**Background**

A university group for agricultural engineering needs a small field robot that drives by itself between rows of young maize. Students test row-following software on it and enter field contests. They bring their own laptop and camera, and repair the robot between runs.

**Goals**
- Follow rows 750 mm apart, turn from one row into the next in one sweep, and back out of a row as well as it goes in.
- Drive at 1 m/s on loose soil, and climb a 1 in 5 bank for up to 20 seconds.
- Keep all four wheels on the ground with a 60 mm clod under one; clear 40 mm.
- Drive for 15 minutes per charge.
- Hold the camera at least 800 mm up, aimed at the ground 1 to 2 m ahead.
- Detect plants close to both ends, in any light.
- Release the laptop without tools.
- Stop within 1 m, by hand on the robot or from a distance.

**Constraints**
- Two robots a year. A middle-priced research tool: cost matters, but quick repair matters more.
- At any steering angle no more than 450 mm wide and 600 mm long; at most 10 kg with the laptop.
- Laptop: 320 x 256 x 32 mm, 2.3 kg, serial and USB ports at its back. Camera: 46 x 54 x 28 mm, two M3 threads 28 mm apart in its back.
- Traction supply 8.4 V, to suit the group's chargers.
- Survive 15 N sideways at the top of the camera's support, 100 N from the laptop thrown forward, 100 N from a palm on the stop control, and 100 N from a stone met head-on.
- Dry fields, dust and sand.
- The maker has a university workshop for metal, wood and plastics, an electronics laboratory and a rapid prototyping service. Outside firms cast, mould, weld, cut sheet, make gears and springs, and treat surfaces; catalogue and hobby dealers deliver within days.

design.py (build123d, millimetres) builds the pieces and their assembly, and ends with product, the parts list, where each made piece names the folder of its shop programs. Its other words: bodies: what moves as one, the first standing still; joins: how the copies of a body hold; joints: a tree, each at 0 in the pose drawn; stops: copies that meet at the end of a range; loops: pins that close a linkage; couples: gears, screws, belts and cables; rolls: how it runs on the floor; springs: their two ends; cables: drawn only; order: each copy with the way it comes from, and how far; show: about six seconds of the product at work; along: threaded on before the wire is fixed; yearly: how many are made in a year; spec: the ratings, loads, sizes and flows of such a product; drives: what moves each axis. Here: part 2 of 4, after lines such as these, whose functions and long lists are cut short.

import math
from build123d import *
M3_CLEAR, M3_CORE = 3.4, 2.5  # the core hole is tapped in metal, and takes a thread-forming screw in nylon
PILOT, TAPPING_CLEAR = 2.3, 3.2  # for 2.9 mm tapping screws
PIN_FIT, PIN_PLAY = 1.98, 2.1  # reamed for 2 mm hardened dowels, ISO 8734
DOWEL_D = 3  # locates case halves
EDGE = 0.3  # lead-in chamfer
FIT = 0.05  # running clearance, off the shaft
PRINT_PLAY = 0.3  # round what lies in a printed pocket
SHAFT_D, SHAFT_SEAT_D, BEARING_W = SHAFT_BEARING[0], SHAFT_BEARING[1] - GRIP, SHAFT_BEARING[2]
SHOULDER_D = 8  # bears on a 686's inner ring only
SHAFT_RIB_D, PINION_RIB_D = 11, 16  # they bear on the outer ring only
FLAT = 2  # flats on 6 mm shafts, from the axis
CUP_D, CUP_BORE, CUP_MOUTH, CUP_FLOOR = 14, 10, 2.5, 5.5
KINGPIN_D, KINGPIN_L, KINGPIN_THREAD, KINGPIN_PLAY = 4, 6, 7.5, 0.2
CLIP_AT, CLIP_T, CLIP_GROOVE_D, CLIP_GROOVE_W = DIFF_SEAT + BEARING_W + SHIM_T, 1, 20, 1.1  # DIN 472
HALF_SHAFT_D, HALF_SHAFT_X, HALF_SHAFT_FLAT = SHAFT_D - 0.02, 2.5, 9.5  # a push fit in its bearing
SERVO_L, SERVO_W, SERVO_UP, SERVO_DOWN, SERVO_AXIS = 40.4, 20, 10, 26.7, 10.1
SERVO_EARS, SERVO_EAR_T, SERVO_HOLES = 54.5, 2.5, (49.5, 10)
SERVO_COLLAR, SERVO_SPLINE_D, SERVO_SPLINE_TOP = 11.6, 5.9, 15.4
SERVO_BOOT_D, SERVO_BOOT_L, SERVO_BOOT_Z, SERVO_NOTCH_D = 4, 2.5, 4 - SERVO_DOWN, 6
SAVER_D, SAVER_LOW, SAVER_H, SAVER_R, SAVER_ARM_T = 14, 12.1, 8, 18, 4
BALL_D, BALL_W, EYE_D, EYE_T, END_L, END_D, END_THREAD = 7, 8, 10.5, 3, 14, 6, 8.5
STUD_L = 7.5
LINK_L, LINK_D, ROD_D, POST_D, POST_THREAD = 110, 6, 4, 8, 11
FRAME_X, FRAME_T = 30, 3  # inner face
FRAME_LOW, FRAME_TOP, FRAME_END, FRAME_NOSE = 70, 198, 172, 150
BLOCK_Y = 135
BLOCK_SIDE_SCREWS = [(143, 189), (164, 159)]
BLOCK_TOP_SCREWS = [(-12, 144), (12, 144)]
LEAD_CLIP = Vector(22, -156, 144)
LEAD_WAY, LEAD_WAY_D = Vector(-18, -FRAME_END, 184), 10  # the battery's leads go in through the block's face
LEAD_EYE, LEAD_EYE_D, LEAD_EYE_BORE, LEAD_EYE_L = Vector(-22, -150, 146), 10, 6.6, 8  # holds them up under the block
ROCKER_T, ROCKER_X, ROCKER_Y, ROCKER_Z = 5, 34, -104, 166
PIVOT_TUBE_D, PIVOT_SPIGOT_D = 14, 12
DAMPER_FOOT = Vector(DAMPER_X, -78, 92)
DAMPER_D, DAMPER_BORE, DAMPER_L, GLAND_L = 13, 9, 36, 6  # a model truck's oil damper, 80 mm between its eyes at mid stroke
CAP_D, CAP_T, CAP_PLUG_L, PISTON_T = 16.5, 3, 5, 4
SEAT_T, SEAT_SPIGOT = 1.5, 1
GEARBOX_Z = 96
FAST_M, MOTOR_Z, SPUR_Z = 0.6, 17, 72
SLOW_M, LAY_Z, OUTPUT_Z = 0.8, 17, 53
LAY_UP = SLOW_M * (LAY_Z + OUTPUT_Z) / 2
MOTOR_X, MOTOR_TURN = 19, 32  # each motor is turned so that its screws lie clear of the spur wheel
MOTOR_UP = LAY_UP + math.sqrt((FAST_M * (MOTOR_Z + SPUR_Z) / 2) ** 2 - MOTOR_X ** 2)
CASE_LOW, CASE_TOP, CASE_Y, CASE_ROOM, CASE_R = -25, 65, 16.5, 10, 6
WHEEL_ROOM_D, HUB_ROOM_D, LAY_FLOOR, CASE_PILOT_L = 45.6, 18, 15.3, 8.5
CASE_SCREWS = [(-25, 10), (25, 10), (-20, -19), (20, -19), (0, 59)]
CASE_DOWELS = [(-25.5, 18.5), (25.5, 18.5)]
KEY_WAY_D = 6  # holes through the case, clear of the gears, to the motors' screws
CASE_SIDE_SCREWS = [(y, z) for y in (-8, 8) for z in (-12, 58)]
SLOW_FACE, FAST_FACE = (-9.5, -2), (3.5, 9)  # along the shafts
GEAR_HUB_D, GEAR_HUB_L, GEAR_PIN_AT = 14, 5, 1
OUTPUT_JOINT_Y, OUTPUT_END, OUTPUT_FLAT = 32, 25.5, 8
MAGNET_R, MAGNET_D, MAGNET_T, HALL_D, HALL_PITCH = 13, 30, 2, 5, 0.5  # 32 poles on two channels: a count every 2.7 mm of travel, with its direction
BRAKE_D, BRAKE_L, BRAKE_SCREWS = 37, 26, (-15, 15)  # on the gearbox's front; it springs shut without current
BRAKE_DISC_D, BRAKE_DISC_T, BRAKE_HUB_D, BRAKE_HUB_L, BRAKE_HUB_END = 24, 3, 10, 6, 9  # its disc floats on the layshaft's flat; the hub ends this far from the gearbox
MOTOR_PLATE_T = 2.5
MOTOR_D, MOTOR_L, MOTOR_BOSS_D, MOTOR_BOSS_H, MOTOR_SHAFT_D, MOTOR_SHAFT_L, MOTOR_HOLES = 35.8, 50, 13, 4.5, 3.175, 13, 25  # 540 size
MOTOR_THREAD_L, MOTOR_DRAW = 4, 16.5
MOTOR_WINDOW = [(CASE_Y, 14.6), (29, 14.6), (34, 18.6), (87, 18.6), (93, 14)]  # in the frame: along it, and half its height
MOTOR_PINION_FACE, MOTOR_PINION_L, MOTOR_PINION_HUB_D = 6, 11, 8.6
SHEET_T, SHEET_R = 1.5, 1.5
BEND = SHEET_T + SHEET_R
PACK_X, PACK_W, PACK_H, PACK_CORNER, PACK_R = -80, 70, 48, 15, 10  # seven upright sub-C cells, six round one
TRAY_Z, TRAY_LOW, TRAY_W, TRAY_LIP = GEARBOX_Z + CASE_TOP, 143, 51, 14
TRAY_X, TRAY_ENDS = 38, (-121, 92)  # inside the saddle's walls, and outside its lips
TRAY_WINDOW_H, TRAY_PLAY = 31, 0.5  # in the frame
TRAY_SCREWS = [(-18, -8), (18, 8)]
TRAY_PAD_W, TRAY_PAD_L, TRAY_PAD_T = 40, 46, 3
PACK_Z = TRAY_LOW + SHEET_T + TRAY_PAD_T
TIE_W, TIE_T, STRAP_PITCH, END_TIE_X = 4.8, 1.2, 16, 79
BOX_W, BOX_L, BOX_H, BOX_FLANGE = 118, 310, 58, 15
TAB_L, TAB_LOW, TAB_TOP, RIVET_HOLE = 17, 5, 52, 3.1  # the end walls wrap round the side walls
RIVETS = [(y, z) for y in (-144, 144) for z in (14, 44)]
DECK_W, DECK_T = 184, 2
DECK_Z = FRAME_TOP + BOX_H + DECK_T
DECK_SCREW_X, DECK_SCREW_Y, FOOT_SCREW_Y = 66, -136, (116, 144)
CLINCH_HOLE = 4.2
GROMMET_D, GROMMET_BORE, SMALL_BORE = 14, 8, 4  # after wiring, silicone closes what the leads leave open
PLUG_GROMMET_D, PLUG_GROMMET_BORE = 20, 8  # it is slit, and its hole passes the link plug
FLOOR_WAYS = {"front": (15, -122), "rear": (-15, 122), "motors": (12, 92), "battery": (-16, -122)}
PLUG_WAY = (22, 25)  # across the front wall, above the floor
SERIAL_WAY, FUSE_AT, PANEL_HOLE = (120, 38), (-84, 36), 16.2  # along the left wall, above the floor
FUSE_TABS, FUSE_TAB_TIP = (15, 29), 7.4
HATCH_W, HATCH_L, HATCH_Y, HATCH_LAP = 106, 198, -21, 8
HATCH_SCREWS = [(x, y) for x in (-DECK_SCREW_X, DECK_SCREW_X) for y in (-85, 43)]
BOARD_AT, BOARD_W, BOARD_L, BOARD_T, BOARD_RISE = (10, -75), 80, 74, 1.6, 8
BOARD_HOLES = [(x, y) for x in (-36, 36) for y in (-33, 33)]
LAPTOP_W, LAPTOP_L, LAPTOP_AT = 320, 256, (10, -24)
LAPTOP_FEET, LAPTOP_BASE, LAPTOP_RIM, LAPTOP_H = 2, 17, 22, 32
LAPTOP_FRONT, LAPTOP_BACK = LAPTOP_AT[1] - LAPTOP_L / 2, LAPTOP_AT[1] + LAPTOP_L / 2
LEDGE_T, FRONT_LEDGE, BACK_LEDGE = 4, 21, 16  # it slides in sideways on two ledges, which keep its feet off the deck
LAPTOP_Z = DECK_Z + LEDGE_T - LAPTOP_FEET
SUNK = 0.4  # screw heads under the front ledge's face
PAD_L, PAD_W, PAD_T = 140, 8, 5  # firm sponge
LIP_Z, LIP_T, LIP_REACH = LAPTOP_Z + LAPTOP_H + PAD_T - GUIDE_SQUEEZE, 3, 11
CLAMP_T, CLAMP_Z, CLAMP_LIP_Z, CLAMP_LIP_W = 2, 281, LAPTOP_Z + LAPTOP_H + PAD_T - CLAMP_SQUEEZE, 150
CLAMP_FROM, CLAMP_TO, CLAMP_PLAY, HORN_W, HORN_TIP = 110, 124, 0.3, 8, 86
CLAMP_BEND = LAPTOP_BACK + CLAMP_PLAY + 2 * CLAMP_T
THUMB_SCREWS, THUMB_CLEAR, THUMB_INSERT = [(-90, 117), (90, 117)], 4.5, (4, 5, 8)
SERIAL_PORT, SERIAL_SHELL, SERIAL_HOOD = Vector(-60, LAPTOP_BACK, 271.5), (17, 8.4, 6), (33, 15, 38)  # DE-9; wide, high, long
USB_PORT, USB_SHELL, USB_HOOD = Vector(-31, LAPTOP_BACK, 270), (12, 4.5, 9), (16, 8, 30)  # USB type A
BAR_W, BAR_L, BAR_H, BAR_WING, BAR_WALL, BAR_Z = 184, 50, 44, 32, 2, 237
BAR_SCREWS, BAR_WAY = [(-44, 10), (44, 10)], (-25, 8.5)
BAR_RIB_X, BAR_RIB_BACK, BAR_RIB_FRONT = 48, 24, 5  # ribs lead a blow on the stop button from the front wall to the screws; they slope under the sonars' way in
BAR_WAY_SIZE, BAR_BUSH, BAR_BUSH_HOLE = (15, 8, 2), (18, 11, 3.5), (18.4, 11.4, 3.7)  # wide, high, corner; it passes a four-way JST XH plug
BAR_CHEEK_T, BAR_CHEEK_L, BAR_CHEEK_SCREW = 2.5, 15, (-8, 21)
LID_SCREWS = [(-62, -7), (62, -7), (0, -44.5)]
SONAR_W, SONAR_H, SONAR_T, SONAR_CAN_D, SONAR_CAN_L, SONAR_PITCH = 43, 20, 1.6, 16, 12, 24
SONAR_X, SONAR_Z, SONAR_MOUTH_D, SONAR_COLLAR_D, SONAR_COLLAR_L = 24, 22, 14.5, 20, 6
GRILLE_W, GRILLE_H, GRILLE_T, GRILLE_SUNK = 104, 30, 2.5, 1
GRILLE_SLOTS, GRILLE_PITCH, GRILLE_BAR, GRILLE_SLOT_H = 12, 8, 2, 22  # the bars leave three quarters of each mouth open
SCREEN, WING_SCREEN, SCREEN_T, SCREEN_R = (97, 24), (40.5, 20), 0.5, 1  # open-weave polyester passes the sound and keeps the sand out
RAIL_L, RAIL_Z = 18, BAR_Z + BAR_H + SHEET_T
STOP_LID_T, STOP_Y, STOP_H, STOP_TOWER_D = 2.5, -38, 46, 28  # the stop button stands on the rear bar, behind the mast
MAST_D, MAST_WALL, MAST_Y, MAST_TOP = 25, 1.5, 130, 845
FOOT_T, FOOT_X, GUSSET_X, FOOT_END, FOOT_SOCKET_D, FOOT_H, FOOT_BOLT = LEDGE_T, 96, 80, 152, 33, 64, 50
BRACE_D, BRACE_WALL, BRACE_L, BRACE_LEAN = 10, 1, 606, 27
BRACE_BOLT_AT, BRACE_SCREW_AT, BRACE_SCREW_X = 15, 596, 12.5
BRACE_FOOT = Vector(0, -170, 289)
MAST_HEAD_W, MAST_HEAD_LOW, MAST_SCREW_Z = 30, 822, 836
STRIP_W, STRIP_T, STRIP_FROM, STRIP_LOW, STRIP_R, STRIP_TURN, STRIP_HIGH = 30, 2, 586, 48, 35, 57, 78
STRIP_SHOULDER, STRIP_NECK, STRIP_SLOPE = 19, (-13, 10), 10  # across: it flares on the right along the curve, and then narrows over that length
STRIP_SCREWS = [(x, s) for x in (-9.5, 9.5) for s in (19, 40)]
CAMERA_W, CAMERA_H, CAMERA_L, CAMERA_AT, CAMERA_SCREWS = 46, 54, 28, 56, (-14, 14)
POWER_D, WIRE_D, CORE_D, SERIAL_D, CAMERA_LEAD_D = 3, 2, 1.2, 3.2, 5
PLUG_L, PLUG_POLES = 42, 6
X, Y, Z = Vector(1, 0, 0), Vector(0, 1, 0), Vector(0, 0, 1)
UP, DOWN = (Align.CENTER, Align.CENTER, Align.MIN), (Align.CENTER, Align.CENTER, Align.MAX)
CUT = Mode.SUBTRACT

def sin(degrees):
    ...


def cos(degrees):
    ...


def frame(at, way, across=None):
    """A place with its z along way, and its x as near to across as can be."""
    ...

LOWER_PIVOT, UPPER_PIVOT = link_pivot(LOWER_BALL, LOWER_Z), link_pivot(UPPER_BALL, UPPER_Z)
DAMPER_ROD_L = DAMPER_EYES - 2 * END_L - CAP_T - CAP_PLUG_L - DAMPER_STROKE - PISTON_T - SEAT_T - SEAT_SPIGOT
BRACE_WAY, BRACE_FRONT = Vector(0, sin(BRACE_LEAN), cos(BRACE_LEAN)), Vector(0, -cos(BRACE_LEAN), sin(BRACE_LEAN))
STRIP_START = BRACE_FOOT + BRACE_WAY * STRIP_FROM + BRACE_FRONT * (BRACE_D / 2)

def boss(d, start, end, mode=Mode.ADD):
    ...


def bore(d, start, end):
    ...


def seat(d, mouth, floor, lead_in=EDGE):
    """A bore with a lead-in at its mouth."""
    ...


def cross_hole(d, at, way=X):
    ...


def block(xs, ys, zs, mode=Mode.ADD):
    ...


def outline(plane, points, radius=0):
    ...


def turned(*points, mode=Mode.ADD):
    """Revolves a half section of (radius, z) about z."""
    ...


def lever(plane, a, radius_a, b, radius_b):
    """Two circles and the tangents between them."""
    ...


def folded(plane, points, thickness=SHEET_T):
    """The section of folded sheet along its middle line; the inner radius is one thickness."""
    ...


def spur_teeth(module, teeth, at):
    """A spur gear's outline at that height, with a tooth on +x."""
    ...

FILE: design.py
# Gearbox

def gearbox_outline(inset=0):
    x, low, top = FRAME_X - inset, CASE_LOW + inset, CASE_TOP - inset
    return [(-x, low), (x, low), (x, top), (-x, top)]


def motor_place(side):
    """The motor's front face in the gearbox; its screws and its terminals lie along x."""
    return frame((side * MOTOR_X, CASE_Y + MOTOR_PLATE_T, MOTOR_UP), -Y, (-side * sin(MOTOR_TURN), 0, cos(MOTOR_TURN)))


def motor_screws(sides=(-1, 1)):
    return [(side * (MOTOR_X - r * sin(MOTOR_TURN)), MOTOR_UP + r * cos(MOTOR_TURN)) for side in sides for r in (-MOTOR_HOLES / 2, MOTOR_HOLES / 2)]


def gearbox_rooms(side):
    """(diameter, height): the front half takes the output wheel, the rear half the spur wheel."""
    return list(zip((WHEEL_ROOM_D, HUB_ROOM_D), (LAY_UP, 0)[::side]))


def gearbox_pilots(side):
    """(mouth, way in) of the holes in that half's edge, for the frame's and the tray's screws."""
    return [(Vector(out * FRAME_X, y, z), -X * out) for y, z in CASE_SIDE_SCREWS if y * side > 0 for out in (-1, 1)] + [(Vector(*TRAY_SCREWS[side > 0], CASE_TOP), -Z)]


def gearbox_half(side):
    """Open at y = 0, closed toward that side."""
    spot = lambda x, y, z: Vector(x, side * y, z)
    extrude(outline(Plane.XZ, gearbox_outline(), CASE_R), CASE_Y, dir=Y * side)
    for d, z in gearbox_rooms(side):
        bore(d, spot(0, 0, z), spot(0, CASE_ROOM, z))
        seat(SHAFT_SEAT_D, spot(0, CASE_ROOM, z), spot(0, CASE_ROOM + BEARING_W, z))
        bore(SHAFT_RIB_D, spot(0, CASE_ROOM, z), spot(0, LAY_FLOOR if z else CASE_Y, z))
    for at, inward in gearbox_pilots(side):
        bore(PILOT, at, at + inward * CASE_PILOT_L)
    for d, places in ((KEY_WAY_D, motor_screws()), (DOWEL_D, CASE_DOWELS)):
        for x, z in places:
            bore(d, spot(x, 0, z), spot(x, CASE_Y, z))


def make_gearbox_front():
    with BuildPart() as case:
        gearbox_half(-1)
        bore(HALL_D, (MAGNET_R, -CASE_Y, 0), (MAGNET_R, -CASE_ROOM, 0))  # M5 x 0.5
        bore(SHAFT_D + 1, (0, -CASE_Y, LAY_UP), (0, -CASE_ROOM, LAY_UP))  # the layshaft's way to the brake
        for x in BRAKE_SCREWS:
            bore(PILOT, (x, -CASE_Y, LAY_UP), (x, 0.5 - CASE_ROOM, LAY_UP))
        for x, z in CASE_SCREWS:
            bore(PILOT, (x, 0, z), (x, -CASE_Y, z))
    return case.part


def make_gearbox_rear():
    with BuildPart() as case:
        gearbox_half(1)
        for x, z in CASE_SCREWS:
            bore(TAPPING_CLEAR, (x, 0, z), (x, CASE_Y, z))
        for x in (-MOTOR_X, MOTOR_X):
            bore(MOTOR_BOSS_D + 1, (x, 0, MOTOR_UP), (x, CASE_Y, MOTOR_UP))
    return case.part


def make_motor_plate():  # its two dowels and the motors' pilots fix both meshes
    with BuildPart() as plate:
        extrude(outline(Plane.XY, gearbox_outline(0.5), CASE_R), MOTOR_PLATE_T, dir=Z)
        Hole(CUP_D / 2 + 1)
        with Locations((-MOTOR_X, MOTOR_UP), (MOTOR_X, MOTOR_UP)):
            Hole(MOTOR_BOSS_D / 2 + 0.01)  # the 540 motor's pilot; the pinion passes it
        with Locations(*CASE_DOWELS):
            Hole(DOWEL_D / 2 - 0.01)
        with Locations(*motor_screws(), *CASE_SCREWS):
            Hole(M3_CLEAR / 2)
    return plate.part


def gear_shaft(end):
    r = SHAFT_D / 2
    half = [(SHOULDER_D / 2 - EDGE, CASE_ROOM), (r, CASE_ROOM), (r, end - EDGE), (r - EDGE, end), (0, end)]
    turned(*[(r, -z) for r, z in reversed(half)], (SHOULDER_D / 2, EDGE - CASE_ROOM), (SHOULDER_D / 2, CASE_ROOM - EDGE), *half)
    cross_hole(PIN_FIT, GEAR_PIN_AT)


def make_layshaft():
    with BuildPart() as shaft:
        gear_shaft(CASE_ROOM + BEARING_W)
        extrude(spur_teeth(SLOW_M, LAY_Z, SLOW_FACE[0]), SLOW_FACE[1] - SLOW_FACE[0] + 0.5, dir=Z)
        tip = CASE_Y + BRAKE_HUB_END
        boss(HALF_SHAFT_D, -Z * (CASE_ROOM + BEARING_W), -Z * tip)
        block((FLAT, SHAFT_D), (-SHAFT_D, SHAFT_D), (-tip, BRAKE_HUB_L + 1 - tip), CUT)  # keys the brake's disc
    return shaft.part


def make_output_shaft():
    with BuildPart() as shaft:
        gear_shaft(OUTPUT_END)
        for side in (-1, 1):
            block((FLAT, SHAFT_D), (-SHAFT_D, SHAFT_D), (side * OUTPUT_END, side * (OUTPUT_END - OUTPUT_FLAT)), CUT)
    return shaft.part


def make_spur_wheel():
    with BuildPart() as wheel:
        extrude(spur_teeth(FAST_M, SPUR_Z, FAST_FACE[0]), FAST_FACE[1] - FAST_FACE[0], dir=Z)
        boss(GEAR_HUB_D, Z * (FAST_FACE[0] - GEAR_HUB_L), Z * FAST_FACE[0])
        seat(SHOULDER_D, Z * (FAST_FACE[0] - GEAR_HUB_L), Z * FAST_FACE[1])
        cross_hole(PIN_FIT, GEAR_PIN_AT)
    return wheel.part


def make_output_wheel():
    with BuildPart() as wheel:
        extrude(spur_teeth(SLOW_M, OUTPUT_Z, SLOW_FACE[0]), SLOW_FACE[1] - SLOW_FACE[0], dir=Z)
        boss(GEAR_HUB_D, Z * SLOW_FACE[1], Z * (SLOW_FACE[1] + GEAR_HUB_L))
        seat(SHOULDER_D, Z * (SLOW_FACE[1] + GEAR_HUB_L), Z * SLOW_FACE[0])
        cross_hole(PIN_FIT, GEAR_PIN_AT)
        seat(MAGNET_D + 2 * FIT, Z * SLOW_FACE[0], Z * (SLOW_FACE[0] + MAGNET_T))
    return wheel.part


# Frame

def both_ends(points):
    return [(side * y, z) for side in (-1, 1) for y, z in points]


def make_frame_side():
    lobe, foot = 6 - LOWER_PIVOT.Y, 6 - DAMPER_FOOT.Y
    half = [(lobe, FRAME_LOW), (lobe, DAMPER_FOOT.Z - 5.5), (foot, DAMPER_FOOT.Z - 5.5), (8 - ROCKER_Y, FRAME_NOSE), (FRAME_END, FRAME_NOSE), (FRAME_END, FRAME_TOP)]
    motor_z, tray_y = GEARBOX_Z + MOTOR_UP, TRAY_W / 2 + TRAY_PLAY
    sill = TRAY_Z - TRAY_PLAY
    windows = [[(y, motor_z - h) for y, h in MOTOR_WINDOW] + [(y, motor_z + h) for y, h in reversed(MOTOR_WINDOW)],
               [(18, 92), (62, 94), (76, 108), (18, 108)], [(34, 169), (89, 169), (76, 190), (34, 190)], [(86, 190), (104, 176), (132, 190)], [(118, 158), (154, 158), (154, 180)]]
    with BuildPart() as side:
        extrude(outline(Plane.XY, half + [(-y, z) for y, z in reversed(half)], 4), FRAME_T, dir=Z)
        for window in windows:
            for end in (-1, 1):
                extrude(outline(Plane.XY, [(end * y, z) for y, z in window], 2.5), FRAME_T, dir=Z, mode=CUT)
        extrude(outline(Plane.XY, [(-tray_y, sill), (tray_y, sill), (tray_y, sill + TRAY_WINDOW_H), (-tray_y, sill + TRAY_WINDOW_H)], 1.5), FRAME_T, dir=Z, mode=CUT)
        with Locations(*both_ends([(p.Y, p.Z) for p in (LOWER_PIVOT, UPPER_PIVOT, DAMPER_FOOT)]), *[(y, GEARBOX_Z + z) for y, z in CASE_SIDE_SCREWS]):
            Hole(M3_CLEAR / 2 - 0.1)
        with Locations(*both_ends([(ROCKER_Y, ROCKER_Z)])):
            Hole(PIVOT_SPIGOT_D / 2)
        with Locations(*[(y, z, FRAME_T) for y, z in both_ends(BLOCK_SIDE_SCREWS)]):
            CounterSinkHole(M3_CLEAR / 2, 3.4, counter_sink_angle=90)
    return side.part


def make_end_block():
    with BuildPart() as end:
        block((-FRAME_X, FRAME_X), (-FRAME_END, -BLOCK_Y), (FRAME_NOSE, FRAME_TOP))
        fillet(end.edges().filter_by(Axis.X).group_by(Axis.Y)[0], 4)
        block((3 - FRAME_X, FRAME_X - 3), (5 - FRAME_END, -BLOCK_Y), (FRAME_NOSE + 3, FRAME_TOP - 3), CUT)
        for z in (FRAME_NOSE + 14, FRAME_TOP - 14):
            block((6 - FRAME_X, FRAME_X - 6), (-FRAME_END, 1.5 - FRAME_END), (z - 7, z + 7), CUT)  # sunk panels
        seat(LEAD_WAY_D, LEAD_WAY + Y * 1.5, LEAD_WAY + Y * 5, 0.8)
        for x, y in BLOCK_TOP_SCREWS:
            boss(8, (x, -y, FRAME_TOP - 10), (x, -y, FRAME_TOP))
            bore(PILOT, (x, -y, FRAME_TOP - 10), (x, -y, FRAME_TOP))
        for y, z in BLOCK_SIDE_SCREWS:
            for side in (-1, 1):
                boss(9, (side * FRAME_X, -y, z), (side * (FRAME_X - 9), -y, z))
                bore(M3_CORE, (side * FRAME_X, -y, z), (side * (FRAME_X - 9), -y, z))  # for thread-forming screws
        block((LEAD_CLIP.X - 4, LEAD_CLIP.X + 4), (LEAD_CLIP.Y - 4, LEAD_CLIP.Y + 4), (LEAD_CLIP.Z - 3, FRAME_NOSE + 1))
        with Locations(frame(LEAD_CLIP + (X + Z) * 1.6, -X - Z)):
            Box(CORE_D - 0.1, 10, 10, align=UP, mode=CUT)  # pinches the servo's lead
        with Locations(LEAD_EYE):
            Cylinder(LEAD_EYE_D / 2, LEAD_EYE_L, rotation=(90, 0, 0))
            Box(LEAD_EYE_D, LEAD_EYE_L, FRAME_NOSE - LEAD_EYE.Z, align=UP)
        for side in (-1, 1):
            seat(LEAD_EYE_BORE, LEAD_EYE + Y * side * LEAD_EYE_L / 2, LEAD_EYE)
    return end.part


def tray_wing(end):
    """The corners of the tray's middle line on one side: shoulder, foot of the wall, end of the shelf, top of the lip."""
    wall, lip = math.copysign(TRAY_X + SHEET_T / 2, end), end - math.copysign(SHEET_T / 2, end)
    top, shelf = SHEET_T / 2, TRAY_LOW - TRAY_Z + SHEET_T / 2
    return [(wall, top), (wall, shelf), (lip, shelf), (lip, TRAY_LOW - TRAY_Z + TRAY_LIP)]


def make_battery_tray():
    left, right = map(tray_wing, TRAY_ENDS)
    with BuildPart() as tray:
        extrude(folded(Plane.XZ, left[::-1] + right), TRAY_W / 2, both=True)
        with Locations(*TRAY_SCREWS):
            Hole(M3_CLEAR / 2)
    return tray.part


def make_tray_pad():
    with BuildPart() as pad:
        with BuildSketch():
            RectangleRounded(TRAY_PAD_W, TRAY_PAD_L, 3)
        extrude(amount=TRAY_PAD_T)
    return pad.part


# Box, deck and sonar bars

def deck_screws():
    return [(x, y) for x in (-DECK_SCREW_X, DECK_SCREW_X) for y in (DECK_SCREW_Y, *FOOT_SCREW_Y)]


def box_floor_holes():
    """(diameter, x, y)"""
    return ([(M3_CLEAR, x, side * y) for x, y in BLOCK_TOP_SCREWS for side in (-1, 1)] + [(GROMMET_D, *at) for at in FLOOR_WAYS.values()]
            + [(CLINCH_HOLE, BOARD_AT[0] + x, BOARD_AT[1] + y) for x, y in BOARD_HOLES])


def box_wall_holes(side):
    """(diameter, x, height) in the end wall on that side."""
    return [(M3_CLEAR, x, z + BAR_Z - FRAME_TOP) for x, z in BAR_SCREWS] + [(PLUG_GROMMET_D, *PLUG_WAY)] * (side < 0)


def box_bush_hole(side):
    return -side * BAR_WAY[0], BAR_WAY[1] + BAR_Z - FRAME_TOP


def box_side_holes(side):
    """(diameter, y, height) in the side wall on that side."""
    return [(RIVET_HOLE, *at) for at in RIVETS] + [(GROMMET_D, *SERIAL_WAY), (PANEL_HOLE, *FUSE_AT)] * (side < 0)


def make_electronics_box():  # seam sealer closes the bend reliefs in its corners
    x, y, low, top = (BOX_W - SHEET_T) / 2, (BOX_L - SHEET_T) / 2, SHEET_T / 2, BOX_H - SHEET_T / 2
    out = BOX_W / 2 + BOX_FLANGE
    with BuildPart() as box:
        extrude(folded(Plane.XZ, [(-out, top), (-x, top), (-x, low), (x, low), (x, top), (out, top)]), BOX_L / 2 - BEND, both=True)
        extrude(folded(Plane.YZ, [(-y, BOX_H), (-y, low), (y, low), (y, BOX_H)]), BOX_W / 2 - BEND, both=True)
        for side in (-1, 1):
            tab, tip = x + SHEET_T, side * (BOX_L / 2 - TAB_L)
            extrude(folded(Plane.XY.offset(TAB_LOW), [(-tab, tip), (-tab, side * y), (tab, side * y), (tab, tip)]), TAB_TOP - TAB_LOW, dir=Z)
        for d, x, y in box_floor_holes():
            bore(d, (x, y, 0), (x, y, SHEET_T))
        for side in (-1, 1):
            for d, x, z in box_wall_holes(side):
                bore(d, (x, side * BOX_L / 2, z), (x, side * (BOX_L / 2 - SHEET_T), z))
            with BuildSketch(Plane.XZ.offset(-side * BOX_L / 2)), Locations(box_bush_hole(side)):
                RectangleRounded(*BAR_BUSH_HOLE)
            extrude(amount=SHEET_T, both=True, mode=CUT)
            for d, y, z in box_side_holes(side):
                bore(d, (side * (BOX_W / 2 - SHEET_T), y, z), (side * (BOX_W / 2 + SHEET_T), y, z))
        for x, y in deck_screws() + HATCH_SCREWS:
            bore(CLINCH_HOLE, (x, y, BOX_H), (x, y, BOX_H - SHEET_T))
    return box.part


def make_deck():
    with BuildPart() as deck:
        with BuildSketch():
            RectangleRounded(DECK_W, BOX_L, 4)
            with Locations(*deck_screws(), *HATCH_SCREWS):
                Circle(M3_CLEAR / 2, mode=CUT)
            with Locations((0, HATCH_Y)):
                RectangleRounded(HATCH_W, HATCH_L, 8, mode=CUT)  # the way to board and controller
        extrude(amount=DECK_T)
    return deck.part


def make_hatch_lid():
    with BuildPart() as lid:
        with BuildSketch():
            with Locations((0, HATCH_Y)):
                RectangleRounded(BOX_W + 2 * BOX_FLANGE, HATCH_L + 2 * HATCH_LAP, 6)
            with Locations(*HATCH_SCREWS):
                Circle(M3_CLEAR / 2, mode=CUT)
        extrude(amount=SHEET_T)
    return lid.part


def make_interface_board():
    with BuildPart() as board:
        with BuildSketch():
            Rectangle(BOARD_W, BOARD_L)
            with Locations(*BOARD_HOLES):
                Circle(1.6, mode=CUT)
        extrude(amount=BOARD_T)
    return board.part


def bar_outline():
    half = [(BAR_W / 2, 0), (BAR_W / 2, BAR_WING - BAR_L), (BAR_W / 2 - BAR_WING, -BAR_L)]
    return outline(Plane.XY, half + [(-x, y) for x, y in reversed(half)], 3)


def sonar_places():
    """In the bar, two ahead and then one in each wing: z looks out through the wall, from the board's front face."""
    walls = [(Vector(side * SONAR_X, -BAR_L), -Y) for side in (-1, 1)] + [(Vector(side * (BAR_W - BAR_WING) / 2, BAR_WING / 2 - BAR_L), Vector(side, -1).normalized()) for side in (-1, 1)]
    return [frame(at + Z * SONAR_Z - out * (BAR_WALL + SONAR_CAN_L), out, Z.cross(out)) for at, out in walls]


def bar_faces():
    """The middle of the bar's front face, and of each wing's."""
    return [frame((0, -BAR_L, SONAR_Z), -Y, X), *[place * Pos(Z * (SONAR_CAN_L + BAR_WALL)) for place in sonar_places()[2:]]]


def recess(face, size, depth):
    """The seat of a grille or a screen."""
    with BuildSketch(Plane(face)) as shape:
        RectangleRounded(size[0] + PRINT_PLAY, size[1] + PRINT_PLAY, SCREEN_R)
    extrude(shape.sketch, -depth, mode=CUT)


def make_sonar_grille():  # it covers the screen's edge
    with BuildPart() as grille:
        with BuildSketch():
            RectangleRounded(GRILLE_W, GRILLE_H, SCREEN_R)
        extrude(amount=GRILLE_T)
        chamfer(grille.edges().group_by(Axis.Z)[-1], 0.6)
        recess(Rot(X=180), SCREEN, SCREEN_T)
        with GridLocations(GRILLE_PITCH, 1, GRILLE_SLOTS, 1):
            Box(GRILLE_PITCH - GRILLE_BAR, GRILLE_SLOT_H, GRILLE_T, align=UP, mode=CUT)
    return grille.part


def screen(size):
    with BuildPart() as cloth:
        with BuildSketch():
            RectangleRounded(*size, SCREEN_R)
        extrude(amount=SCREEN_T)
    return cloth.part


def make_sonar_screen():
    return screen(SCREEN)


def make_wing_screen():  # it lies flush with the wing
    return screen(WING_SCREEN)


def make_sonar_bar():
    front, *wings = bar_faces()
    shape = bar_outline()
    room = offset(shape, -BAR_WALL)
    rib = [(-BAR_WALL, BAR_WALL), (-BAR_WALL, BAR_RIB_BACK), (BAR_WALL - BAR_L, BAR_RIB_FRONT), (BAR_WALL - BAR_L, BAR_WALL)]
    with BuildPart() as bar:
        extrude(shape, BAR_H, dir=Z)
        extrude(room.moved(Location(Z * BAR_WALL)), BAR_H, dir=Z, mode=CUT)
        for place in sonar_places():
            face = place * Pos(Z * (SONAR_CAN_L + BAR_WALL))
            with Locations(face), GridLocations(SONAR_PITCH, 1, 2, 1):  # each can is sealed in a collar and has a mouth of its own
                with Locations(-Z * BAR_WALL):
                    Cylinder(SONAR_COLLAR_D / 2, SONAR_COLLAR_L - BAR_WALL, align=DOWN)
                    Cylinder((SONAR_CAN_D + PRINT_PLAY) / 2, SONAR_COLLAR_L, align=DOWN, mode=CUT)
                Cylinder(SONAR_MOUTH_D / 2, BAR_WALL, align=DOWN, mode=CUT)
        recess(front, (GRILLE_W, GRILLE_H), GRILLE_SUNK)
        for wing in wings:
            recess(wing, WING_SCREEN, SCREEN_T)
        for side in (-1, 1):
            at = Vector(side * BAR_W / 2, *BAR_CHEEK_SCREW)
            boss(7, at - X * side, at - X * side * 8)
            bore(PILOT, at, at - X * side * 8)
            extrude(outline(Plane.YZ.offset(side * BAR_RIB_X), rib), BAR_WALL / 2, both=True)
        for x, y in LID_SCREWS:
            block((x - 3, x + 3), (y - 3, -1) if y > -BAR_L / 2 else (y + 3, 1 - BAR_L), (BAR_H - 11, BAR_H))
            bore(PILOT, (x, y, BAR_H), (x, y, BAR_H - 11))
        for x, z in BAR_SCREWS:
            boss(8, (x, 0, z), (x, -9, z))
            bore(PILOT, (x, 0, z), (x, -9, z))
        for size, mode in ((BAR_BUSH, Mode.ADD), (BAR_WAY_SIZE, CUT)):  # guards the leads in the box's wall
            with BuildSketch(Plane.XZ.offset(BAR_WALL)), Locations(BAR_WAY):
                RectangleRounded(*size)
            extrude(amount=-BAR_WALL - SHEET_T - 1, mode=mode)
    return bar.part


def make_bar_lid():
    with BuildPart() as lid:
        extrude(bar_outline(), SHEET_T, dir=Z)
        with Locations(*LID_SCREWS):
            Hole(M3_CLEAR / 2)
    return lid.part


def bar_cheeks(at, top):
    """They reach down over the ends of the bar that stands there, and are screwed to them."""
    y, z = at.Y + BAR_CHEEK_SCREW[0], at.Z + BAR_CHEEK_SCREW[1]
    for side in (-1, 1):
        inner, outer = side * BAR_W / 2, side * (BAR_W / 2 + BAR_CHEEK_T)
        block((inner, outer), (y - BAR_CHEEK_L / 2, y + BAR_CHEEK_L / 2), (z - 5, top))
        bore(TAPPING_CLEAR, (inner, y, z), (outer, y, z))


def make_stop_housing():  # the rear bar's lid
    foot, top = Vector(0, STOP_Y, BAR_H), Vector(0, STOP_Y, BAR_H + STOP_H)
    with BuildPart() as housing:
        extrude(bar_outline().moved(Location(Z * BAR_H)), STOP_LID_T, dir=Z)
        block((-BAR_W / 2, BAR_W / 2), (-BAR_CHEEK_L, 0), (BAR_H, BAR_H + STOP_LID_T))
        bar_cheeks(Vector(), BAR_H + STOP_LID_T)
        boss(STOP_TOWER_D, foot, top)
        fillet(housing.edges().group_by(Axis.Z)[-1], 2)
        bore(STOP_TOWER_D - 2 * STOP_LID_T, foot, top - Z * STOP_LID_T)
        seat(PANEL_HOLE, top, foot)
        with Locations(*LID_SCREWS[:2]):
            Hole(TAPPING_CLEAR / 2)
    return housing.part


def brace_groove(start, end):
    """The brace's bed between two lengths along it, open to the front."""
    with BuildSketch(Plane(BRACE_FOOT + BRACE_WAY * start, x_dir=X, z_dir=BRACE_WAY)) as bed:
        with Locations((0, -15)):
            SlotCenterToCenter(30, BRACE_D + 0.2, rotation=90)
    extrude(bed.sketch, end - start, dir=BRACE_WAY, mode=CUT)


def make_clamp_rail():
    back, top, laptop = -BOX_L / 2, LIP_Z + LIP_T, LAPTOP_FRONT
    front, bolt = back - RAIL_L, BRACE_FOOT + BRACE_WAY * BRACE_BOLT_AT
    with BuildPart() as rail:
        ledge = [(back, RAIL_Z), (back, DECK_Z), (laptop + FRONT_LEDGE, DECK_Z), (laptop + FRONT_LEDGE, DECK_Z + LEDGE_T), (laptop, DECK_Z + LEDGE_T)]  # screwed through the deck
        extrude(outline(Plane.YZ, [(front, RAIL_Z), *ledge, (laptop, LIP_Z), (laptop + LIP_REACH, LIP_Z), (laptop + LIP_REACH, top), (front, top)]), BAR_W / 2, both=True)
        chamfer([e for e in rail.edges().filter_by(Axis.Y) if abs(e.center().Z - DECK_Z - LEDGE_T) < 0.01], 1.5)
        fillet(rail.edges().filter_by(Axis.X).group_by(Axis.Z)[-1], 0.8)
        bar_cheeks(Vector(0, back, BAR_Z), top - 1)
        with Locations(*[(x, y, DECK_Z + LEDGE_T) for x, y in deck_screws() if y < 0]):
            Cylinder(3.4, SUNK, align=DOWN, mode=CUT)
            with Locations(-Z * SUNK):
                Cone(0, 3.4, 3.4, align=DOWN, mode=CUT)
            Cylinder(M3_CLEAR / 2, LEDGE_T, align=DOWN, mode=CUT)
        for side in (-1, 1):
            block((side * 12, side * (BAR_W / 2 - 5)), (front, front + 6), (RAIL_Z + 3, top - 3), CUT)  # long recess
            extrude(lever(Plane.XZ.offset(-front), (side * (BAR_W / 2 - 5), top - 5), 4.9, (side * (BAR_W / 2 - 5), top + 1), 4.5), 4, dir=Y)  # eye for a strap
            bore(4, (side * (BAR_W / 2 - 5), front, top + 1.5), (side * (BAR_W / 2 - 5), front + 4, top + 1.5))
        extrude(lever(Plane.YZ, (BRACE_FOOT.Y + 1, RAIL_Z + 8), 7.5, (bolt.Y, bolt.Z), 5), BRACE_D / 2 + 3, both=True)  # fork for the brace
        brace_groove(0, 30)
        bore(M3_CLEAR - 0.2, bolt - X * 9, bolt + X * 9)
        cheek = BRACE_D / 2 + 3
        bore(7.5, bolt + X * cheek, bolt + X * 34)
        boss(9.6, bolt - X * cheek, bolt - X * (cheek + 3))
        with BuildSketch(Plane(frame(bolt - X * cheek, -X))):
            RegularPolygon(2.85, 6, major_radius=False)  # holds the nut
        extrude(amount=12, mode=CUT)
        for x, y in LID_SCREWS[:2]:
            with Locations((x, back + y, top)):
                CounterBoreHole(TAPPING_CLEAR / 2, 3.2, top - RAIL_Z - 5)
    return rail.part


def make_clamp_pad():
    with BuildPart() as pad:
        with BuildSketch():
            RectangleRounded(PAD_L, PAD_W, 1)
        extrude(amount=PAD_T)
    return pad.part


def clamp_plan():
    """The flat part of the laptop's clamp: a horn stands against each side of the laptop."""
    left, right = (LAPTOP_AT[0] + side * (LAPTOP_W / 2 + CLAMP_PLAY) for side in (-1, 1))
    corners = [(left - HORN_W, CLAMP_TO), (left - HORN_W, HORN_TIP), (left, HORN_TIP), (left, CLAMP_FROM), (right, CLAMP_FROM), (right, HORN_TIP), (right + HORN_W, HORN_TIP), (right + HORN_W, CLAMP_TO)]
    yoke = outline(Plane.XY, corners, 3)
    with BuildSketch() as plan:
        add(yoke)
        with Locations((0, CLAMP_TO)):
            Rectangle(CLAMP_LIP_W, CLAMP_TO - CLAMP_BEND, align=(Align.CENTER, Align.MAX))
        with Locations((0, MAST_Y)):
            Circle(FOOT_SOCKET_D / 2 + 0.5, mode=CUT)
        with Locations(*THUMB_SCREWS):
            Circle(THUMB_CLEAR / 2, mode=CUT)
    return plan.sketch


def make_laptop_clamp():  # two thumb screws free it
    web, low, high = CLAMP_BEND - 1.5 * CLAMP_T, CLAMP_T / 2, CLAMP_LIP_Z - CLAMP_Z + CLAMP_T / 2
    with BuildPart() as clamp:
        extrude(clamp_plan(), CLAMP_T, dir=Z)
        extrude(folded(Plane.YZ, [(CLAMP_FROM, low), (web, low), (web, high), (LAPTOP_BACK - LIP_REACH, high)], CLAMP_T), CLAMP_LIP_W / 2, both=True)
    return clamp.part

# Mast

def make_mast_foot():
    front, axis = LAPTOP_BACK - BACK_LEDGE, Vector(0, MAST_Y, DECK_Z)
    wall = LAPTOP_BACK + 0.5
    with BuildPart() as foot:
        extrude(outline(Plane.XY.offset(DECK_Z), [(-FOOT_X, front), (FOOT_X, front), (FOOT_X, FOOT_END), (-FOOT_X, FOOT_END)], 3), FOOT_T, dir=Z)
        chamfer(foot.edges().group_by(Axis.Z)[-1], 1.5)
        block((-FOOT_X, FOOT_X), (wall, CLAMP_FROM), (DECK_Z + 1, CLAMP_Z))  # guides the laptop's back edge
        block((SERIAL_PORT.X - SERIAL_HOOD[0] / 2 - 4, USB_PORT.X + USB_HOOD[0] / 2 + 4), (wall, CLAMP_FROM), (DECK_Z + FOOT_T, CLAMP_Z), CUT)  # the laptop's plugs
        for x, y in THUMB_SCREWS:
            block((x - 6, x + 6), (wall, CLAMP_TO), (DECK_Z + 1, CLAMP_Z))
            bore(THUMB_INSERT[1], (x, y, CLAMP_Z), (x, y, CLAMP_Z - THUMB_INSERT[2] - 2))
        boss(FOOT_SOCKET_D, axis, axis + Z * FOOT_H)
        extrude(outline(Plane.XZ.offset(-MAST_Y), [(0, DECK_Z + 1), (GUSSET_X, DECK_Z + 1), (GUSSET_X, LIP_Z), (12, DECK_Z + FOOT_H), (0, DECK_Z + FOOT_H)]), 1.5, both=True)  # gusset
        block((-1.5, 1.5), (wall, MAST_Y), (DECK_Z + 1, CLAMP_Z))
        seat(MAST_D + 0.2, axis + Z * FOOT_H, axis + Z * FOOT_T, 1)
        bore(M3_CLEAR + 1, axis + Vector(0, -18, FOOT_BOLT), axis + Vector(0, 18, FOOT_BOLT))
        for x, y in deck_screws():
            if y > 0:
                bore(M3_CLEAR, (x, y, DECK_Z), (x, y, DECK_Z + FOOT_T))
    return foot.part


def make_mast():
    foot = DECK_Z + FOOT_T
    with BuildPart() as mast:
        Cylinder(MAST_D / 2, MAST_TOP - foot, align=UP)
        Hole(MAST_D / 2 - MAST_WALL)
        cross_hole(4.2, FOOT_BOLT - FOOT_T, Y)
        bore(PILOT + 0.1, Z * (MAST_SCREW_Z - foot), Z * (MAST_SCREW_Z - foot) - X * MAST_D)
    return mast.part


def make_brace():
    with BuildPart() as brace:
        Cylinder(BRACE_D / 2, BRACE_L, align=UP)
        Hole(BRACE_D / 2 - BRACE_WALL)
        for at in (BRACE_BOLT_AT, BRACE_SCREW_AT):
            cross_hole(M3_CLEAR - 0.2, at)
    return brace.part


def make_mast_head():
    low, high = STRIP_START + BRACE_WAY * 1, STRIP_START + BRACE_WAY * (STRIP_LOW - 2)
    under, back = low - BRACE_FRONT * (BRACE_D + 2), MAST_Y + MAST_HEAD_W / 2
    with BuildPart() as head:
        extrude(outline(Plane.YZ, [(low.Y, low.Z), (under.Y, under.Z), (MAST_Y - MAST_HEAD_W / 2, MAST_HEAD_LOW), (back, MAST_HEAD_LOW), (back, high.Z), (high.Y, high.Z)]), MAST_HEAD_W / 2, both=True)
        fillet(head.edges().filter_by(Axis.Z).group_by(Axis.Y)[-1], 10)
        seat(MAST_D + 0.2, (0, MAST_Y, MAST_HEAD_LOW), (0, MAST_Y, MAST_TOP), 0.8)
        brace_groove(STRIP_FROM - 5, BRACE_L + 1)
        screw_at = BRACE_FOOT + BRACE_WAY * BRACE_SCREW_AT
        for d, start, end in ((PILOT, 0, -MAST_HEAD_W), (TAPPING_CLEAR, 0, MAST_HEAD_W), (6.4, BRACE_SCREW_X, MAST_HEAD_W)):
            bore(d, screw_at + X * start, screw_at + X * end)  # a screw across the brace
        bore(TAPPING_CLEAR, (0, MAST_Y, MAST_SCREW_Z), (-MAST_HEAD_W, MAST_Y, MAST_SCREW_Z))
        for x, s in STRIP_SCREWS:
            at = STRIP_START + X * x + BRACE_WAY * s
            bore(PILOT, at, at - BRACE_FRONT * 9)
    return head.part


def strip_top():
    """On the strip's back face where its curve ends: y runs on along it, z out through its front."""
    r = STRIP_R + STRIP_T
    return Pos(0, STRIP_LOW + r * sin(STRIP_TURN), r * (1 - cos(STRIP_TURN))) * Rot(STRIP_TURN, 0, 0)


def make_camera_strip():
    middle, edge, (left, right) = STRIP_T / 2, STRIP_W / 2, STRIP_NECK
    with BuildPart() as strip:
        with BuildSketch(Plane.YZ):
            with BuildLine():
                low = Line((0, middle), (STRIP_LOW, middle))
                curve = JernArc(low @ 1, (1, 0), STRIP_R + middle, STRIP_TURN)
                PolarLine(curve @ 1, STRIP_HIGH, STRIP_TURN)
            trace(line_width=STRIP_T)
        extrude(amount=STRIP_SHOULDER + 1, both=True)
        chord, end = Plane(Pos(0, STRIP_LOW, middle) * Rot(X=STRIP_TURN / 2)), (curve @ 1 - curve @ 0).length
        flare = [(edge, -STRIP_LOW), (edge, 0), (STRIP_SHOULDER, end), (STRIP_SHOULDER, end + STRIP_HIGH), (left, end + STRIP_HIGH), (left, end), (-edge, 0), (-edge, -STRIP_LOW)]
        extrude(outline(chord, flare), STRIP_HIGH, both=True, mode=Mode.INTERSECT)
        neck = [(STRIP_SHOULDER, 0), (STRIP_W, 0), (STRIP_W, STRIP_HIGH + 1), (right, STRIP_HIGH + 1), (right, STRIP_SLOPE)]
        extrude(outline(Plane(strip_top()), neck), 2 * STRIP_T, both=True, mode=CUT)
        for x, s in STRIP_SCREWS:
            bore(M3_CLEAR, (x, s, 0), (x, s, STRIP_T))
        with Locations(strip_top()), Locations(*[(0, CAMERA_AT + y) for y in CAMERA_SCREWS]):
            Cylinder(M3_CLEAR / 2, STRIP_T, align=UP, mode=CUT)
    return strip.part


# Bought parts

def screw(d, length, head):
    """Its head's section is (radius, z) from the bearing face up; the socket is sunk from the top."""
    top = head[-1][1]
    with BuildPart() as part:
        turned((0, -length), (0.38 * d, -length), (d / 2, 0.12 * d - length), (d / 2, head[0][1]), *head, (0, top))
        with BuildSketch(Plane.XY.offset(top)):
            RegularPolygon(0.33 * d, 6, major_radius=False)
        extrude(amount=-0.35 * d, mode=CUT)
    return part.part


def make_cap_screw(d, length):
    r = {2: 1.9, 3: 2.75, 4: 3.5}[d]
    return screw(d, length, [(r, 0), (r, 0.9 * d), (r - 0.1 * d, d)])


def make_button_screw(length):
    return screw(3, length, [(2.85, 0), (2.85, 0.3), (2.3, 1.05), (1.3, 1.65)])


def make_countersunk_screw(length):
    return screw(3, length, [(1.501, -1.86), (3.36, 0)])


def make_tapping_screw(length):
    with BuildPart() as part:
        turned((0, -length), (0.3, -length), (1.45, 2.3 - length), (1.45, 0), (2.75, 0), (2.75, 1.4), (1.8, 2.4), (0, 2.4))
        with Locations((0, 0, 2.4)), PolarLocations(0, 2, angular_range=180):
            Box(2.8, 0.7, 2.4, mode=CUT)
    return part.part


def make_set_screw(d, length):
    with BuildPart() as part:
        turned((0, -length), (0.38 * d, -length), (d / 2, 0.12 * d - length), (d / 2, 0), (0, 0))
        with BuildSketch():
            RegularPolygon(d / 4, 6, major_radius=False)
        extrude(amount=-0.39 * d, mode=CUT)
    return part.part


def make_kingpin():
    with BuildPart() as pin:
        turned((0, -KINGPIN_THREAD), (1.2, -KINGPIN_THREAD), (1.5, 0.3 - KINGPIN_THREAD), (1.5, -1.5), (1.1, -1.5), (1.1, 0), (KINGPIN_D / 2, 0), (KINGPIN_D / 2, KINGPIN_L), (3.5, KINGPIN_L), (3.5, KINGPIN_L + 2.7), (3.2, KINGPIN_L + 3), (0, KINGPIN_L + 3))
        with BuildSketch(Plane.XY.offset(KINGPIN_L + 3)):
            RegularPolygon(1, 6, major_radius=False)
        extrude(amount=-1.5, mode=CUT)
    return pin.part


def make_lock_nut(d):
    flats, hexagon, high = {3: (5.5, 2.4, 4), 4: (7, 3.2, 5), 5: (8, 4.7, 6.2)}[d]
    with BuildPart() as nut:
        with BuildSketch():
            RegularPolygon(flats / 2, 6, major_radius=False)
        extrude(amount=hexagon)
        turned((0, hexagon), (0.47 * flats, hexagon), (0.47 * flats, high - 0.5), (0.4 * flats, high), (0, high))
        Hole(d / 2)
    return nut.part


def make_ring(inside, outside, length):
    """Washers, spacers and standoffs."""
    with BuildPart() as ring:
        Cylinder(outside / 2, length, align=UP)
        Hole(inside / 2)
    return ring.part


def make_bore_circlip():
    """Sprung into its groove, with its gap toward +x."""
    r = CLIP_GROOVE_D / 2
    with BuildPart() as clip:
        with BuildSketch():
            Circle(r)
            with Locations((0.4, 0)):
                Circle(r - 1.8, mode=CUT)
            with PolarLocations(r - 2.1, 2, -35, 140):
                Circle(2)
                Circle(1, mode=CUT)  # for the pliers
            Rectangle(r, 6, align=(Align.MIN, Align.CENTER), mode=CUT)
        extrude(amount=CLIP_T)
    return clip.part


def make_dowel(d, length):
    with BuildPart() as pin:
        turned((0, 0), (0.4 * d, 0), (d / 2, d / 10), (d / 2, length - d / 10), (0.4 * d, length), (0, length))
    return pin.part


def make_clinch_nut():
    with BuildPart() as nut:
        turned((1.5, -0.9), (CLINCH_HOLE / 2, -0.9), (CLINCH_HOLE / 2, 0), (3.15, 0), (3.15, 1.5), (1.5, 1.5))
    return nut.part


def make_inner_ring(d, outside, width):
    return make_ring(d, d + 0.32 * (outside - d), width)


def make_outer_ring(d, outside, width):
    r = (d + 0.38 * (outside - d)) / 2
    with BuildPart() as ring:
        turned((r, 0), (outside / 2 - EDGE, 0), (outside / 2, EDGE), (outside / 2, width - EDGE), (outside / 2 - EDGE, width), (r, width))
    return ring.part


def make_grommet(hole, way):
    r, lip = hole / 2, hole / 2 + 2
    with BuildPart() as grommet:
        turned((way / 2, -1.2), (lip - 0.8, -1.2), (lip, 0), (r, 0), (r, SHEET_T), (lip, SHEET_T), (lip - 0.8, SHEET_T + 1.2), (way / 2, SHEET_T + 1.2))
    return grommet.part


def make_threaded_insert():
    with BuildPart() as insert:
        Cylinder(THUMB_INSERT[1] / 2, THUMB_INSERT[2], align=DOWN)
        Hole(THUMB_INSERT[0] / 2)
    return insert.part


def make_rivet():
    grip, head = 2 * SHEET_T, [(1.5, 0), (2.6, 0), (2, 1.1), (1, 1.65), (0, 1.8)]
    with BuildPart() as rivet:
        turned(*head, *[(r, -grip - z) for r, z in reversed(head)])
    return rivet.part


def make_thumb_screw():
    with BuildPart() as part:
        turned((0, -10), (1.6, -10), (2, -9.6), (2, 0), (4, 0), (4, 6), (7.6, 6), (8, 6.4), (8, 9.1), (7.6, 9.5), (0, 9.5))
        with Locations(Z * 8), PolarLocations(8, 46):
            Box(0.6, 0.6, 5, rotation=(0, 0, 45), mode=CUT)  # knurl
    return part.part


def make_fuse_holder():
    """The panel's outside is z = 0; the cap unscrews by hand."""
    with BuildPart() as holder:
        turned((0, -36), (5, -36), (5, -9.5), (8, -9.5), (8, 0), (10, 0), (10, 2), (7, 2), (7, 7), (6, 8), (0, 8))
        for depth in FUSE_TABS:
            block((-2.4, 2.4), (4, FUSE_TAB_TIP), (-depth - 0.4, -depth + 0.4))
    return holder.part


def make_laptop_plug(shell, hood):
    """Its shell goes into the laptop along -y."""
    with BuildPart() as plug:
        with BuildSketch(Plane.XZ):
            RectangleRounded(*hood[:2], 2)
        extrude(amount=-hood[2])
        block((-shell[0] / 2 - 0.02, shell[0] / 2 + 0.02), (-shell[2], 0), (-shell[1] / 2 - 0.02, shell[1] / 2 + 0.02))
    return plug.part


def make_ball_end():
    """The ball's bore runs along x, the shank along z."""
    with BuildPart() as end:
        boss(EYE_D, -X * EYE_T / 2, X * EYE_T / 2)
        turned((0, 4.2), (1.4, 4.2), (2.3, 6), (END_D / 2, 9), (END_D / 2, END_L), (0, END_L))
        Sphere(BALL_D / 2 + 0.03, mode=CUT)
        bore(3, Z * (END_L - END_THREAD + 0.5), Z * END_L)
        bore(3.2, Z * (END_L - 1), Z * END_L)
    return end.part


def make_pivot_ball():
    with BuildPart() as ball:
        Sphere(BALL_D / 2)
        Cylinder(2.25, BALL_W)
        Hole(1.5)
    return ball.part


def make_motor_can():
    with BuildPart() as can:
        Cylinder(MOTOR_D / 2, MOTOR_L - 7, align=DOWN)
        fillet(can.edges().group_by(Axis.Z)[-1], 0.9)
        Cylinder(MOTOR_D / 2 - 0.5, MOTOR_L, align=DOWN)
        boss(MOTOR_BOSS_D, -Z * (MOTOR_L + 3), Z * MOTOR_BOSS_H)
        bore(MOTOR_SHAFT_D + 0.04, -Z * 5.5, Z * MOTOR_BOSS_H)
        for side in (-1, 1):
            block((side * 11.6, side * 12), (-1.8, 1.8), (-MOTOR_L - 6, -MOTOR_L))  # terminal
            bore(3, X * side * MOTOR_HOLES / 2, X * side * MOTOR_HOLES / 2 - Z * MOTOR_THREAD_L)
            block((-6, 6), (side * (MOTOR_D / 2 - 2), side * MOTOR_D), (-18, -6), CUT)  # vent
    return can.part


def make_motor_shaft():
    with BuildPart() as shaft:
        boss(MOTOR_SHAFT_D, -Z * 5.4, Z * MOTOR_SHAFT_L)
        chamfer(shaft.edges().group_by(Axis.Z)[-1], 0.2)
    return shaft.part


def make_motor_pinion():
    screw = (MOTOR_PINION_FACE + MOTOR_PINION_L) / 2
    with BuildPart() as pinion:
        extrude(spur_teeth(FAST_M, MOTOR_Z, 0), MOTOR_PINION_FACE, dir=Z)
        boss(MOTOR_PINION_HUB_D, Z * MOTOR_PINION_FACE, Z * MOTOR_PINION_L)
        seat(MOTOR_SHAFT_D, Z * MOTOR_PINION_L, (0, 0, 0))
        bore(3, Z * screw, Z * screw + X * MOTOR_PINION_HUB_D)  # M3
    return pinion.part


def make_damper_body():
    """With its cap; it comes filled and sealed."""
    top = DAMPER_L + CAP_T
    with BuildPart() as body:
        turned((0, 0), (DAMPER_D / 2 - 1, 0), (DAMPER_D / 2, 1), (DAMPER_D / 2, DAMPER_L), (CAP_D / 2, DAMPER_L), (CAP_D / 2, top - 1), (CAP_D / 2 - 1, top),
               (1.5, top), (1.5, top + STUD_L - 0.4), (1.1, top + STUD_L), (0, top + STUD_L))
        bore(ROD_D + 2 * FIT, (0, 0, 0), Z * GLAND_L)
        bore(DAMPER_BORE, Z * GLAND_L, Z * (DAMPER_L - CAP_PLUG_L))
    return body.part


def make_damper_rod():
    """With its piston."""
    stud, piston = STUD_L + SEAT_T + SEAT_SPIGOT, DAMPER_BORE / 2 - FIT
    with BuildPart() as rod:
        turned((0, -stud), (1.1, -stud), (1.5, 0.4 - stud), (1.5, 0), (ROD_D / 2, 0), (ROD_D / 2, DAMPER_ROD_L), (piston, DAMPER_ROD_L), (piston, DAMPER_ROD_L + PISTON_T), (0, DAMPER_ROD_L + PISTON_T))
    return rod.part


def make_servo_case():
    middle = SERVO_AXIS - SERVO_L / 2
    with BuildPart() as case:
        block((SERVO_AXIS - SERVO_L, SERVO_AXIS), (-SERVO_W / 2, SERVO_W / 2), (-SERVO_DOWN, SERVO_UP))
        fillet(case.edges().filter_by(Axis.Z), 1)
        with BuildSketch(), Locations((middle, 0)):
            RectangleRounded(SERVO_EARS, SERVO_W, 1.6)
            with GridLocations(*SERVO_HOLES, 2, 2):
                Circle(2.2, mode=CUT)
        extrude(amount=SERVO_EAR_T)
        boss(SERVO_BOOT_D, (SERVO_AXIS, 0, SERVO_BOOT_Z), (SERVO_AXIS + SERVO_BOOT_L, 0, SERVO_BOOT_Z))
        boss(13, Z * SERVO_UP, Z * SERVO_COLLAR)
        boss(10, (-8, 0, SERVO_UP), (-8, 0, SERVO_COLLAR))
        bore(SERVO_SPLINE_D + 0.1, Z * (SERVO_COLLAR - 2), Z * SERVO_COLLAR)
    return case.part


def make_servo_output():
    with BuildPart() as output:
        boss(SERVO_SPLINE_D, Z * (SERVO_COLLAR - 2), Z * SERVO_SPLINE_TOP)  # 25-tooth spline
        bore(3, Z * (SERVO_SPLINE_TOP - 4.8), Z * SERVO_SPLINE_TOP)
    return output.part


def make_servo_saver():
    with BuildPart() as saver:
        boss(SAVER_D, Z * SAVER_LOW, Z * (SAVER_LOW + SAVER_H))
        extrude(lever(Plane.XY.offset(SAVER_LOW), (0, 0), 6, (0, SAVER_R), 3.5), SAVER_ARM_T, dir=Z)
        bore(SERVO_SPLINE_D, Z * SAVER_LOW, Z * SERVO_SPLINE_TOP)
        with Locations(Z * (SAVER_LOW + SAVER_H)):
            CounterBoreHole(1.6, 3.2, SAVER_LOW + SAVER_H - SERVO_SPLINE_TOP - 2)
        with Locations(Y * SAVER_R):
            Hole(1.5)
    return saver.part


def make_hall_switch():
    with BuildPart() as switch:
        boss(HALL_D, Z * (CASE_ROOM - CASE_Y), Z * 6)
        boss(HALL_D + 2, (0, 0, 0), Z * 2)
    return switch.part


def make_brake():
    """It stands on the gearbox at z = 0, with a room for its disc."""
    disc = BRAKE_HUB_END - BRAKE_HUB_L
    with BuildPart() as brake:
        Cylinder(BRAKE_D / 2, BRAKE_L, align=UP)
        bore(BRAKE_HUB_D + 1, (0, 0, 0), Z * (BRAKE_HUB_END + 0.5))
        bore(BRAKE_DISC_D + 1, Z * (disc - FIT), Z * (disc + BRAKE_DISC_T + FIT))
        for x in BRAKE_SCREWS:
            bore(TAPPING_CLEAR, X * x, X * x + Z * BRAKE_L)
    return brake.part


def make_brake_disc():
    with BuildPart() as disc:
        boss(BRAKE_HUB_D, (0, 0, 0), Z * BRAKE_HUB_L)
        boss(BRAKE_DISC_D, Z * (BRAKE_HUB_L - BRAKE_DISC_T), Z * BRAKE_HUB_L)
        with BuildSketch():
            Circle(SHAFT_D / 2)
            with Locations((FLAT + 0.03 + SHAFT_D / 2, 0)):
                Rectangle(SHAFT_D, SHAFT_D, mode=CUT)
        extrude(amount=BRAKE_HUB_L, mode=CUT)
    return disc.part


def make_cased(width, length, height, radius):
    """The servo pack and potted modules, standing on z = 0."""
    with BuildPart() as case:
        Box(width, length, height, align=UP)
        fillet(case.edges().filter_by(Axis.X), radius)
    return case.part


def make_speed_controller():
    with BuildPart() as controller:
        Box(36, 46, 18, align=UP)
        fillet(controller.edges().filter_by(Axis.Z), 2)
        with Locations(Z * 18), GridLocations(4, 1, 8, 1):
            Box(1.5, 30, 8, align=UP)  # cooling fins
    return controller.part


def make_pack_plug():
    """A mated pair of two-pole battery plugs, along z."""
    with BuildPart() as plug:
        Box(14, 9, PLUG_L, align=UP)
        block((-8, 8), (-5.2, 5.2), (0, 27))
        fillet(plug.edges().filter_by(Axis.Z), 1.5)
        block((-2, 2), (4, 7), (17, 33))  # latch
    return plug.part


def make_drive_pack():
    with BuildPart() as pack:
        with BuildSketch() as plan:
            RegularPolygon(PACK_W / 2, 6, major_radius=False)
            fillet(plan.vertices(), PACK_CORNER)
        extrude(amount=PACK_H)
        fillet(pack.edges().filter_by(Plane.XY), PACK_R)
    return pack.part


def make_pack_strap(width, height, radius):
    """Round a shelf of the tray and a pack of that section on it."""
    edge, low = Vector(TRAY_W / 2, 0), Vector(width / 2 - radius, PACK_Z - TRAY_LOW + radius)
    high, down = low + Y * (height - 2 * radius), edge - low
    lands = math.degrees(math.atan2(down.Y, down.X) + math.acos(radius / down.length))
    with BuildSketch(Plane.YZ) as inside:
        with BuildLine():
            under, over = CenterArc(low, radius, lands, -lands), CenterArc(high, radius, 0, 90)
            Polyline((0, 0), edge, under @ 0)
            Line(under @ 1, over @ 0)
            Line(over @ 1, (0, high.Y + radius))
            mirror(about=Plane.YZ)
        make_face()
    outside = offset(inside.sketch, TIE_T)
    with BuildPart() as strap:
        extrude(outside, TIE_W / 2, both=True)
        extrude(inside.sketch, TIE_W / 2, both=True, mode=CUT)
        block((-4, 4), (width / 2 + 0.5, width / 2 + 5), (high.Y - 10, high.Y - 2))  # ratchet head
    return strap.part


def make_long_tie():
    with BuildPart() as tie:
        Cylinder(MAST_D / 2 + 1, 2.5)
        block((-3, 2), (MAST_D / 2 + 0.5, MAST_D / 2 + 5), (-2.2, 2.2))
        block((-20, 56), (MAST_D / 2 + 2, MAST_D / 2 + 3), (-1.25, 1.25))  # tail, left long
        Hole(MAST_D / 2)
    return tie.part


def make_short_tie():
    """Round the mast and the camera's lead behind it."""
    lead = (0, (MAST_D + CAMERA_LEAD_D) / 2 + 0.2)
    with BuildPart() as tie:
        extrude(lever(Plane.XY, (0, 0), MAST_D / 2 + 1, lead, CAMERA_LEAD_D / 2 + 1.2), 1.25, both=True)
        block((MAST_D / 2 + 0.5, MAST_D / 2 + 5), (-2.5, 2.5), (-2.2, 2.2))
        extrude(lever(Plane.XY, (0, 0), MAST_D / 2, lead, CAMERA_LEAD_D / 2 + 0.2), 3, both=True, mode=CUT)
    return tie.part


def make_stop_body():
    with BuildPart() as body:
        turned((0, -28), (7.9, -28), (7.9, -9.5), (8, -9.5), (8, 0), (10, 0), (10, 4), (9, 5), (6.7, 5), (6.7, 0), (0, 0))
        for y in (-4, 4):
            block((-1.4, 1.4), (y - 0.25, y + 0.25), (-34, -28))  # solder tab
    return body.part


def make_stop_head():
    with BuildPart() as head:
        boss(30, Z * 13, Z * 27)
        fillet(head.edges().group_by(Axis.Z)[-1], 7)
        boss(13.2, Z * 4, Z * 13)
    return head.part


def make_sonar():
    with BuildPart() as sonar:
        Box(SONAR_W, SONAR_H, SONAR_T, align=DOWN)
        with GridLocations(SONAR_PITCH, 1, 2, 1):
            Cylinder(SONAR_CAN_D / 2, SONAR_CAN_L, align=UP)
            with Locations(Z * SONAR_CAN_L):
                Cylinder(SONAR_CAN_D / 2 - 1.2, 1, align=DOWN, mode=CUT)
        block((-6.5, 6.5), (5, 7.5), (-SONAR_T - 3, -SONAR_T))  # five-way header
    return sonar.part


def laptop_slab(low, top):
    with BuildSketch(Plane.XY.offset(low)) as plan:
        RectangleRounded(LAPTOP_W, LAPTOP_L, 8)
    extrude(plan.sketch, top - low)


def make_laptop_base():
    with BuildPart() as base:
        laptop_slab(LAPTOP_FEET, LAPTOP_BASE)
        chamfer(base.edges().group_by(Axis.Z)[0], 3)
        for port, (wide, high, deep) in ((SERIAL_PORT, SERIAL_SHELL), (USB_PORT, USB_SHELL)):
            with Locations(port - Vector(*LAPTOP_AT, LAPTOP_Z)):
                Box(wide, 2 * deep + 1, high, mode=CUT)
        with GridLocations(LAPTOP_W - 40, LAPTOP_L - 60, 2, 2):
            Cylinder(6, LAPTOP_FEET, align=UP)
    return base.part
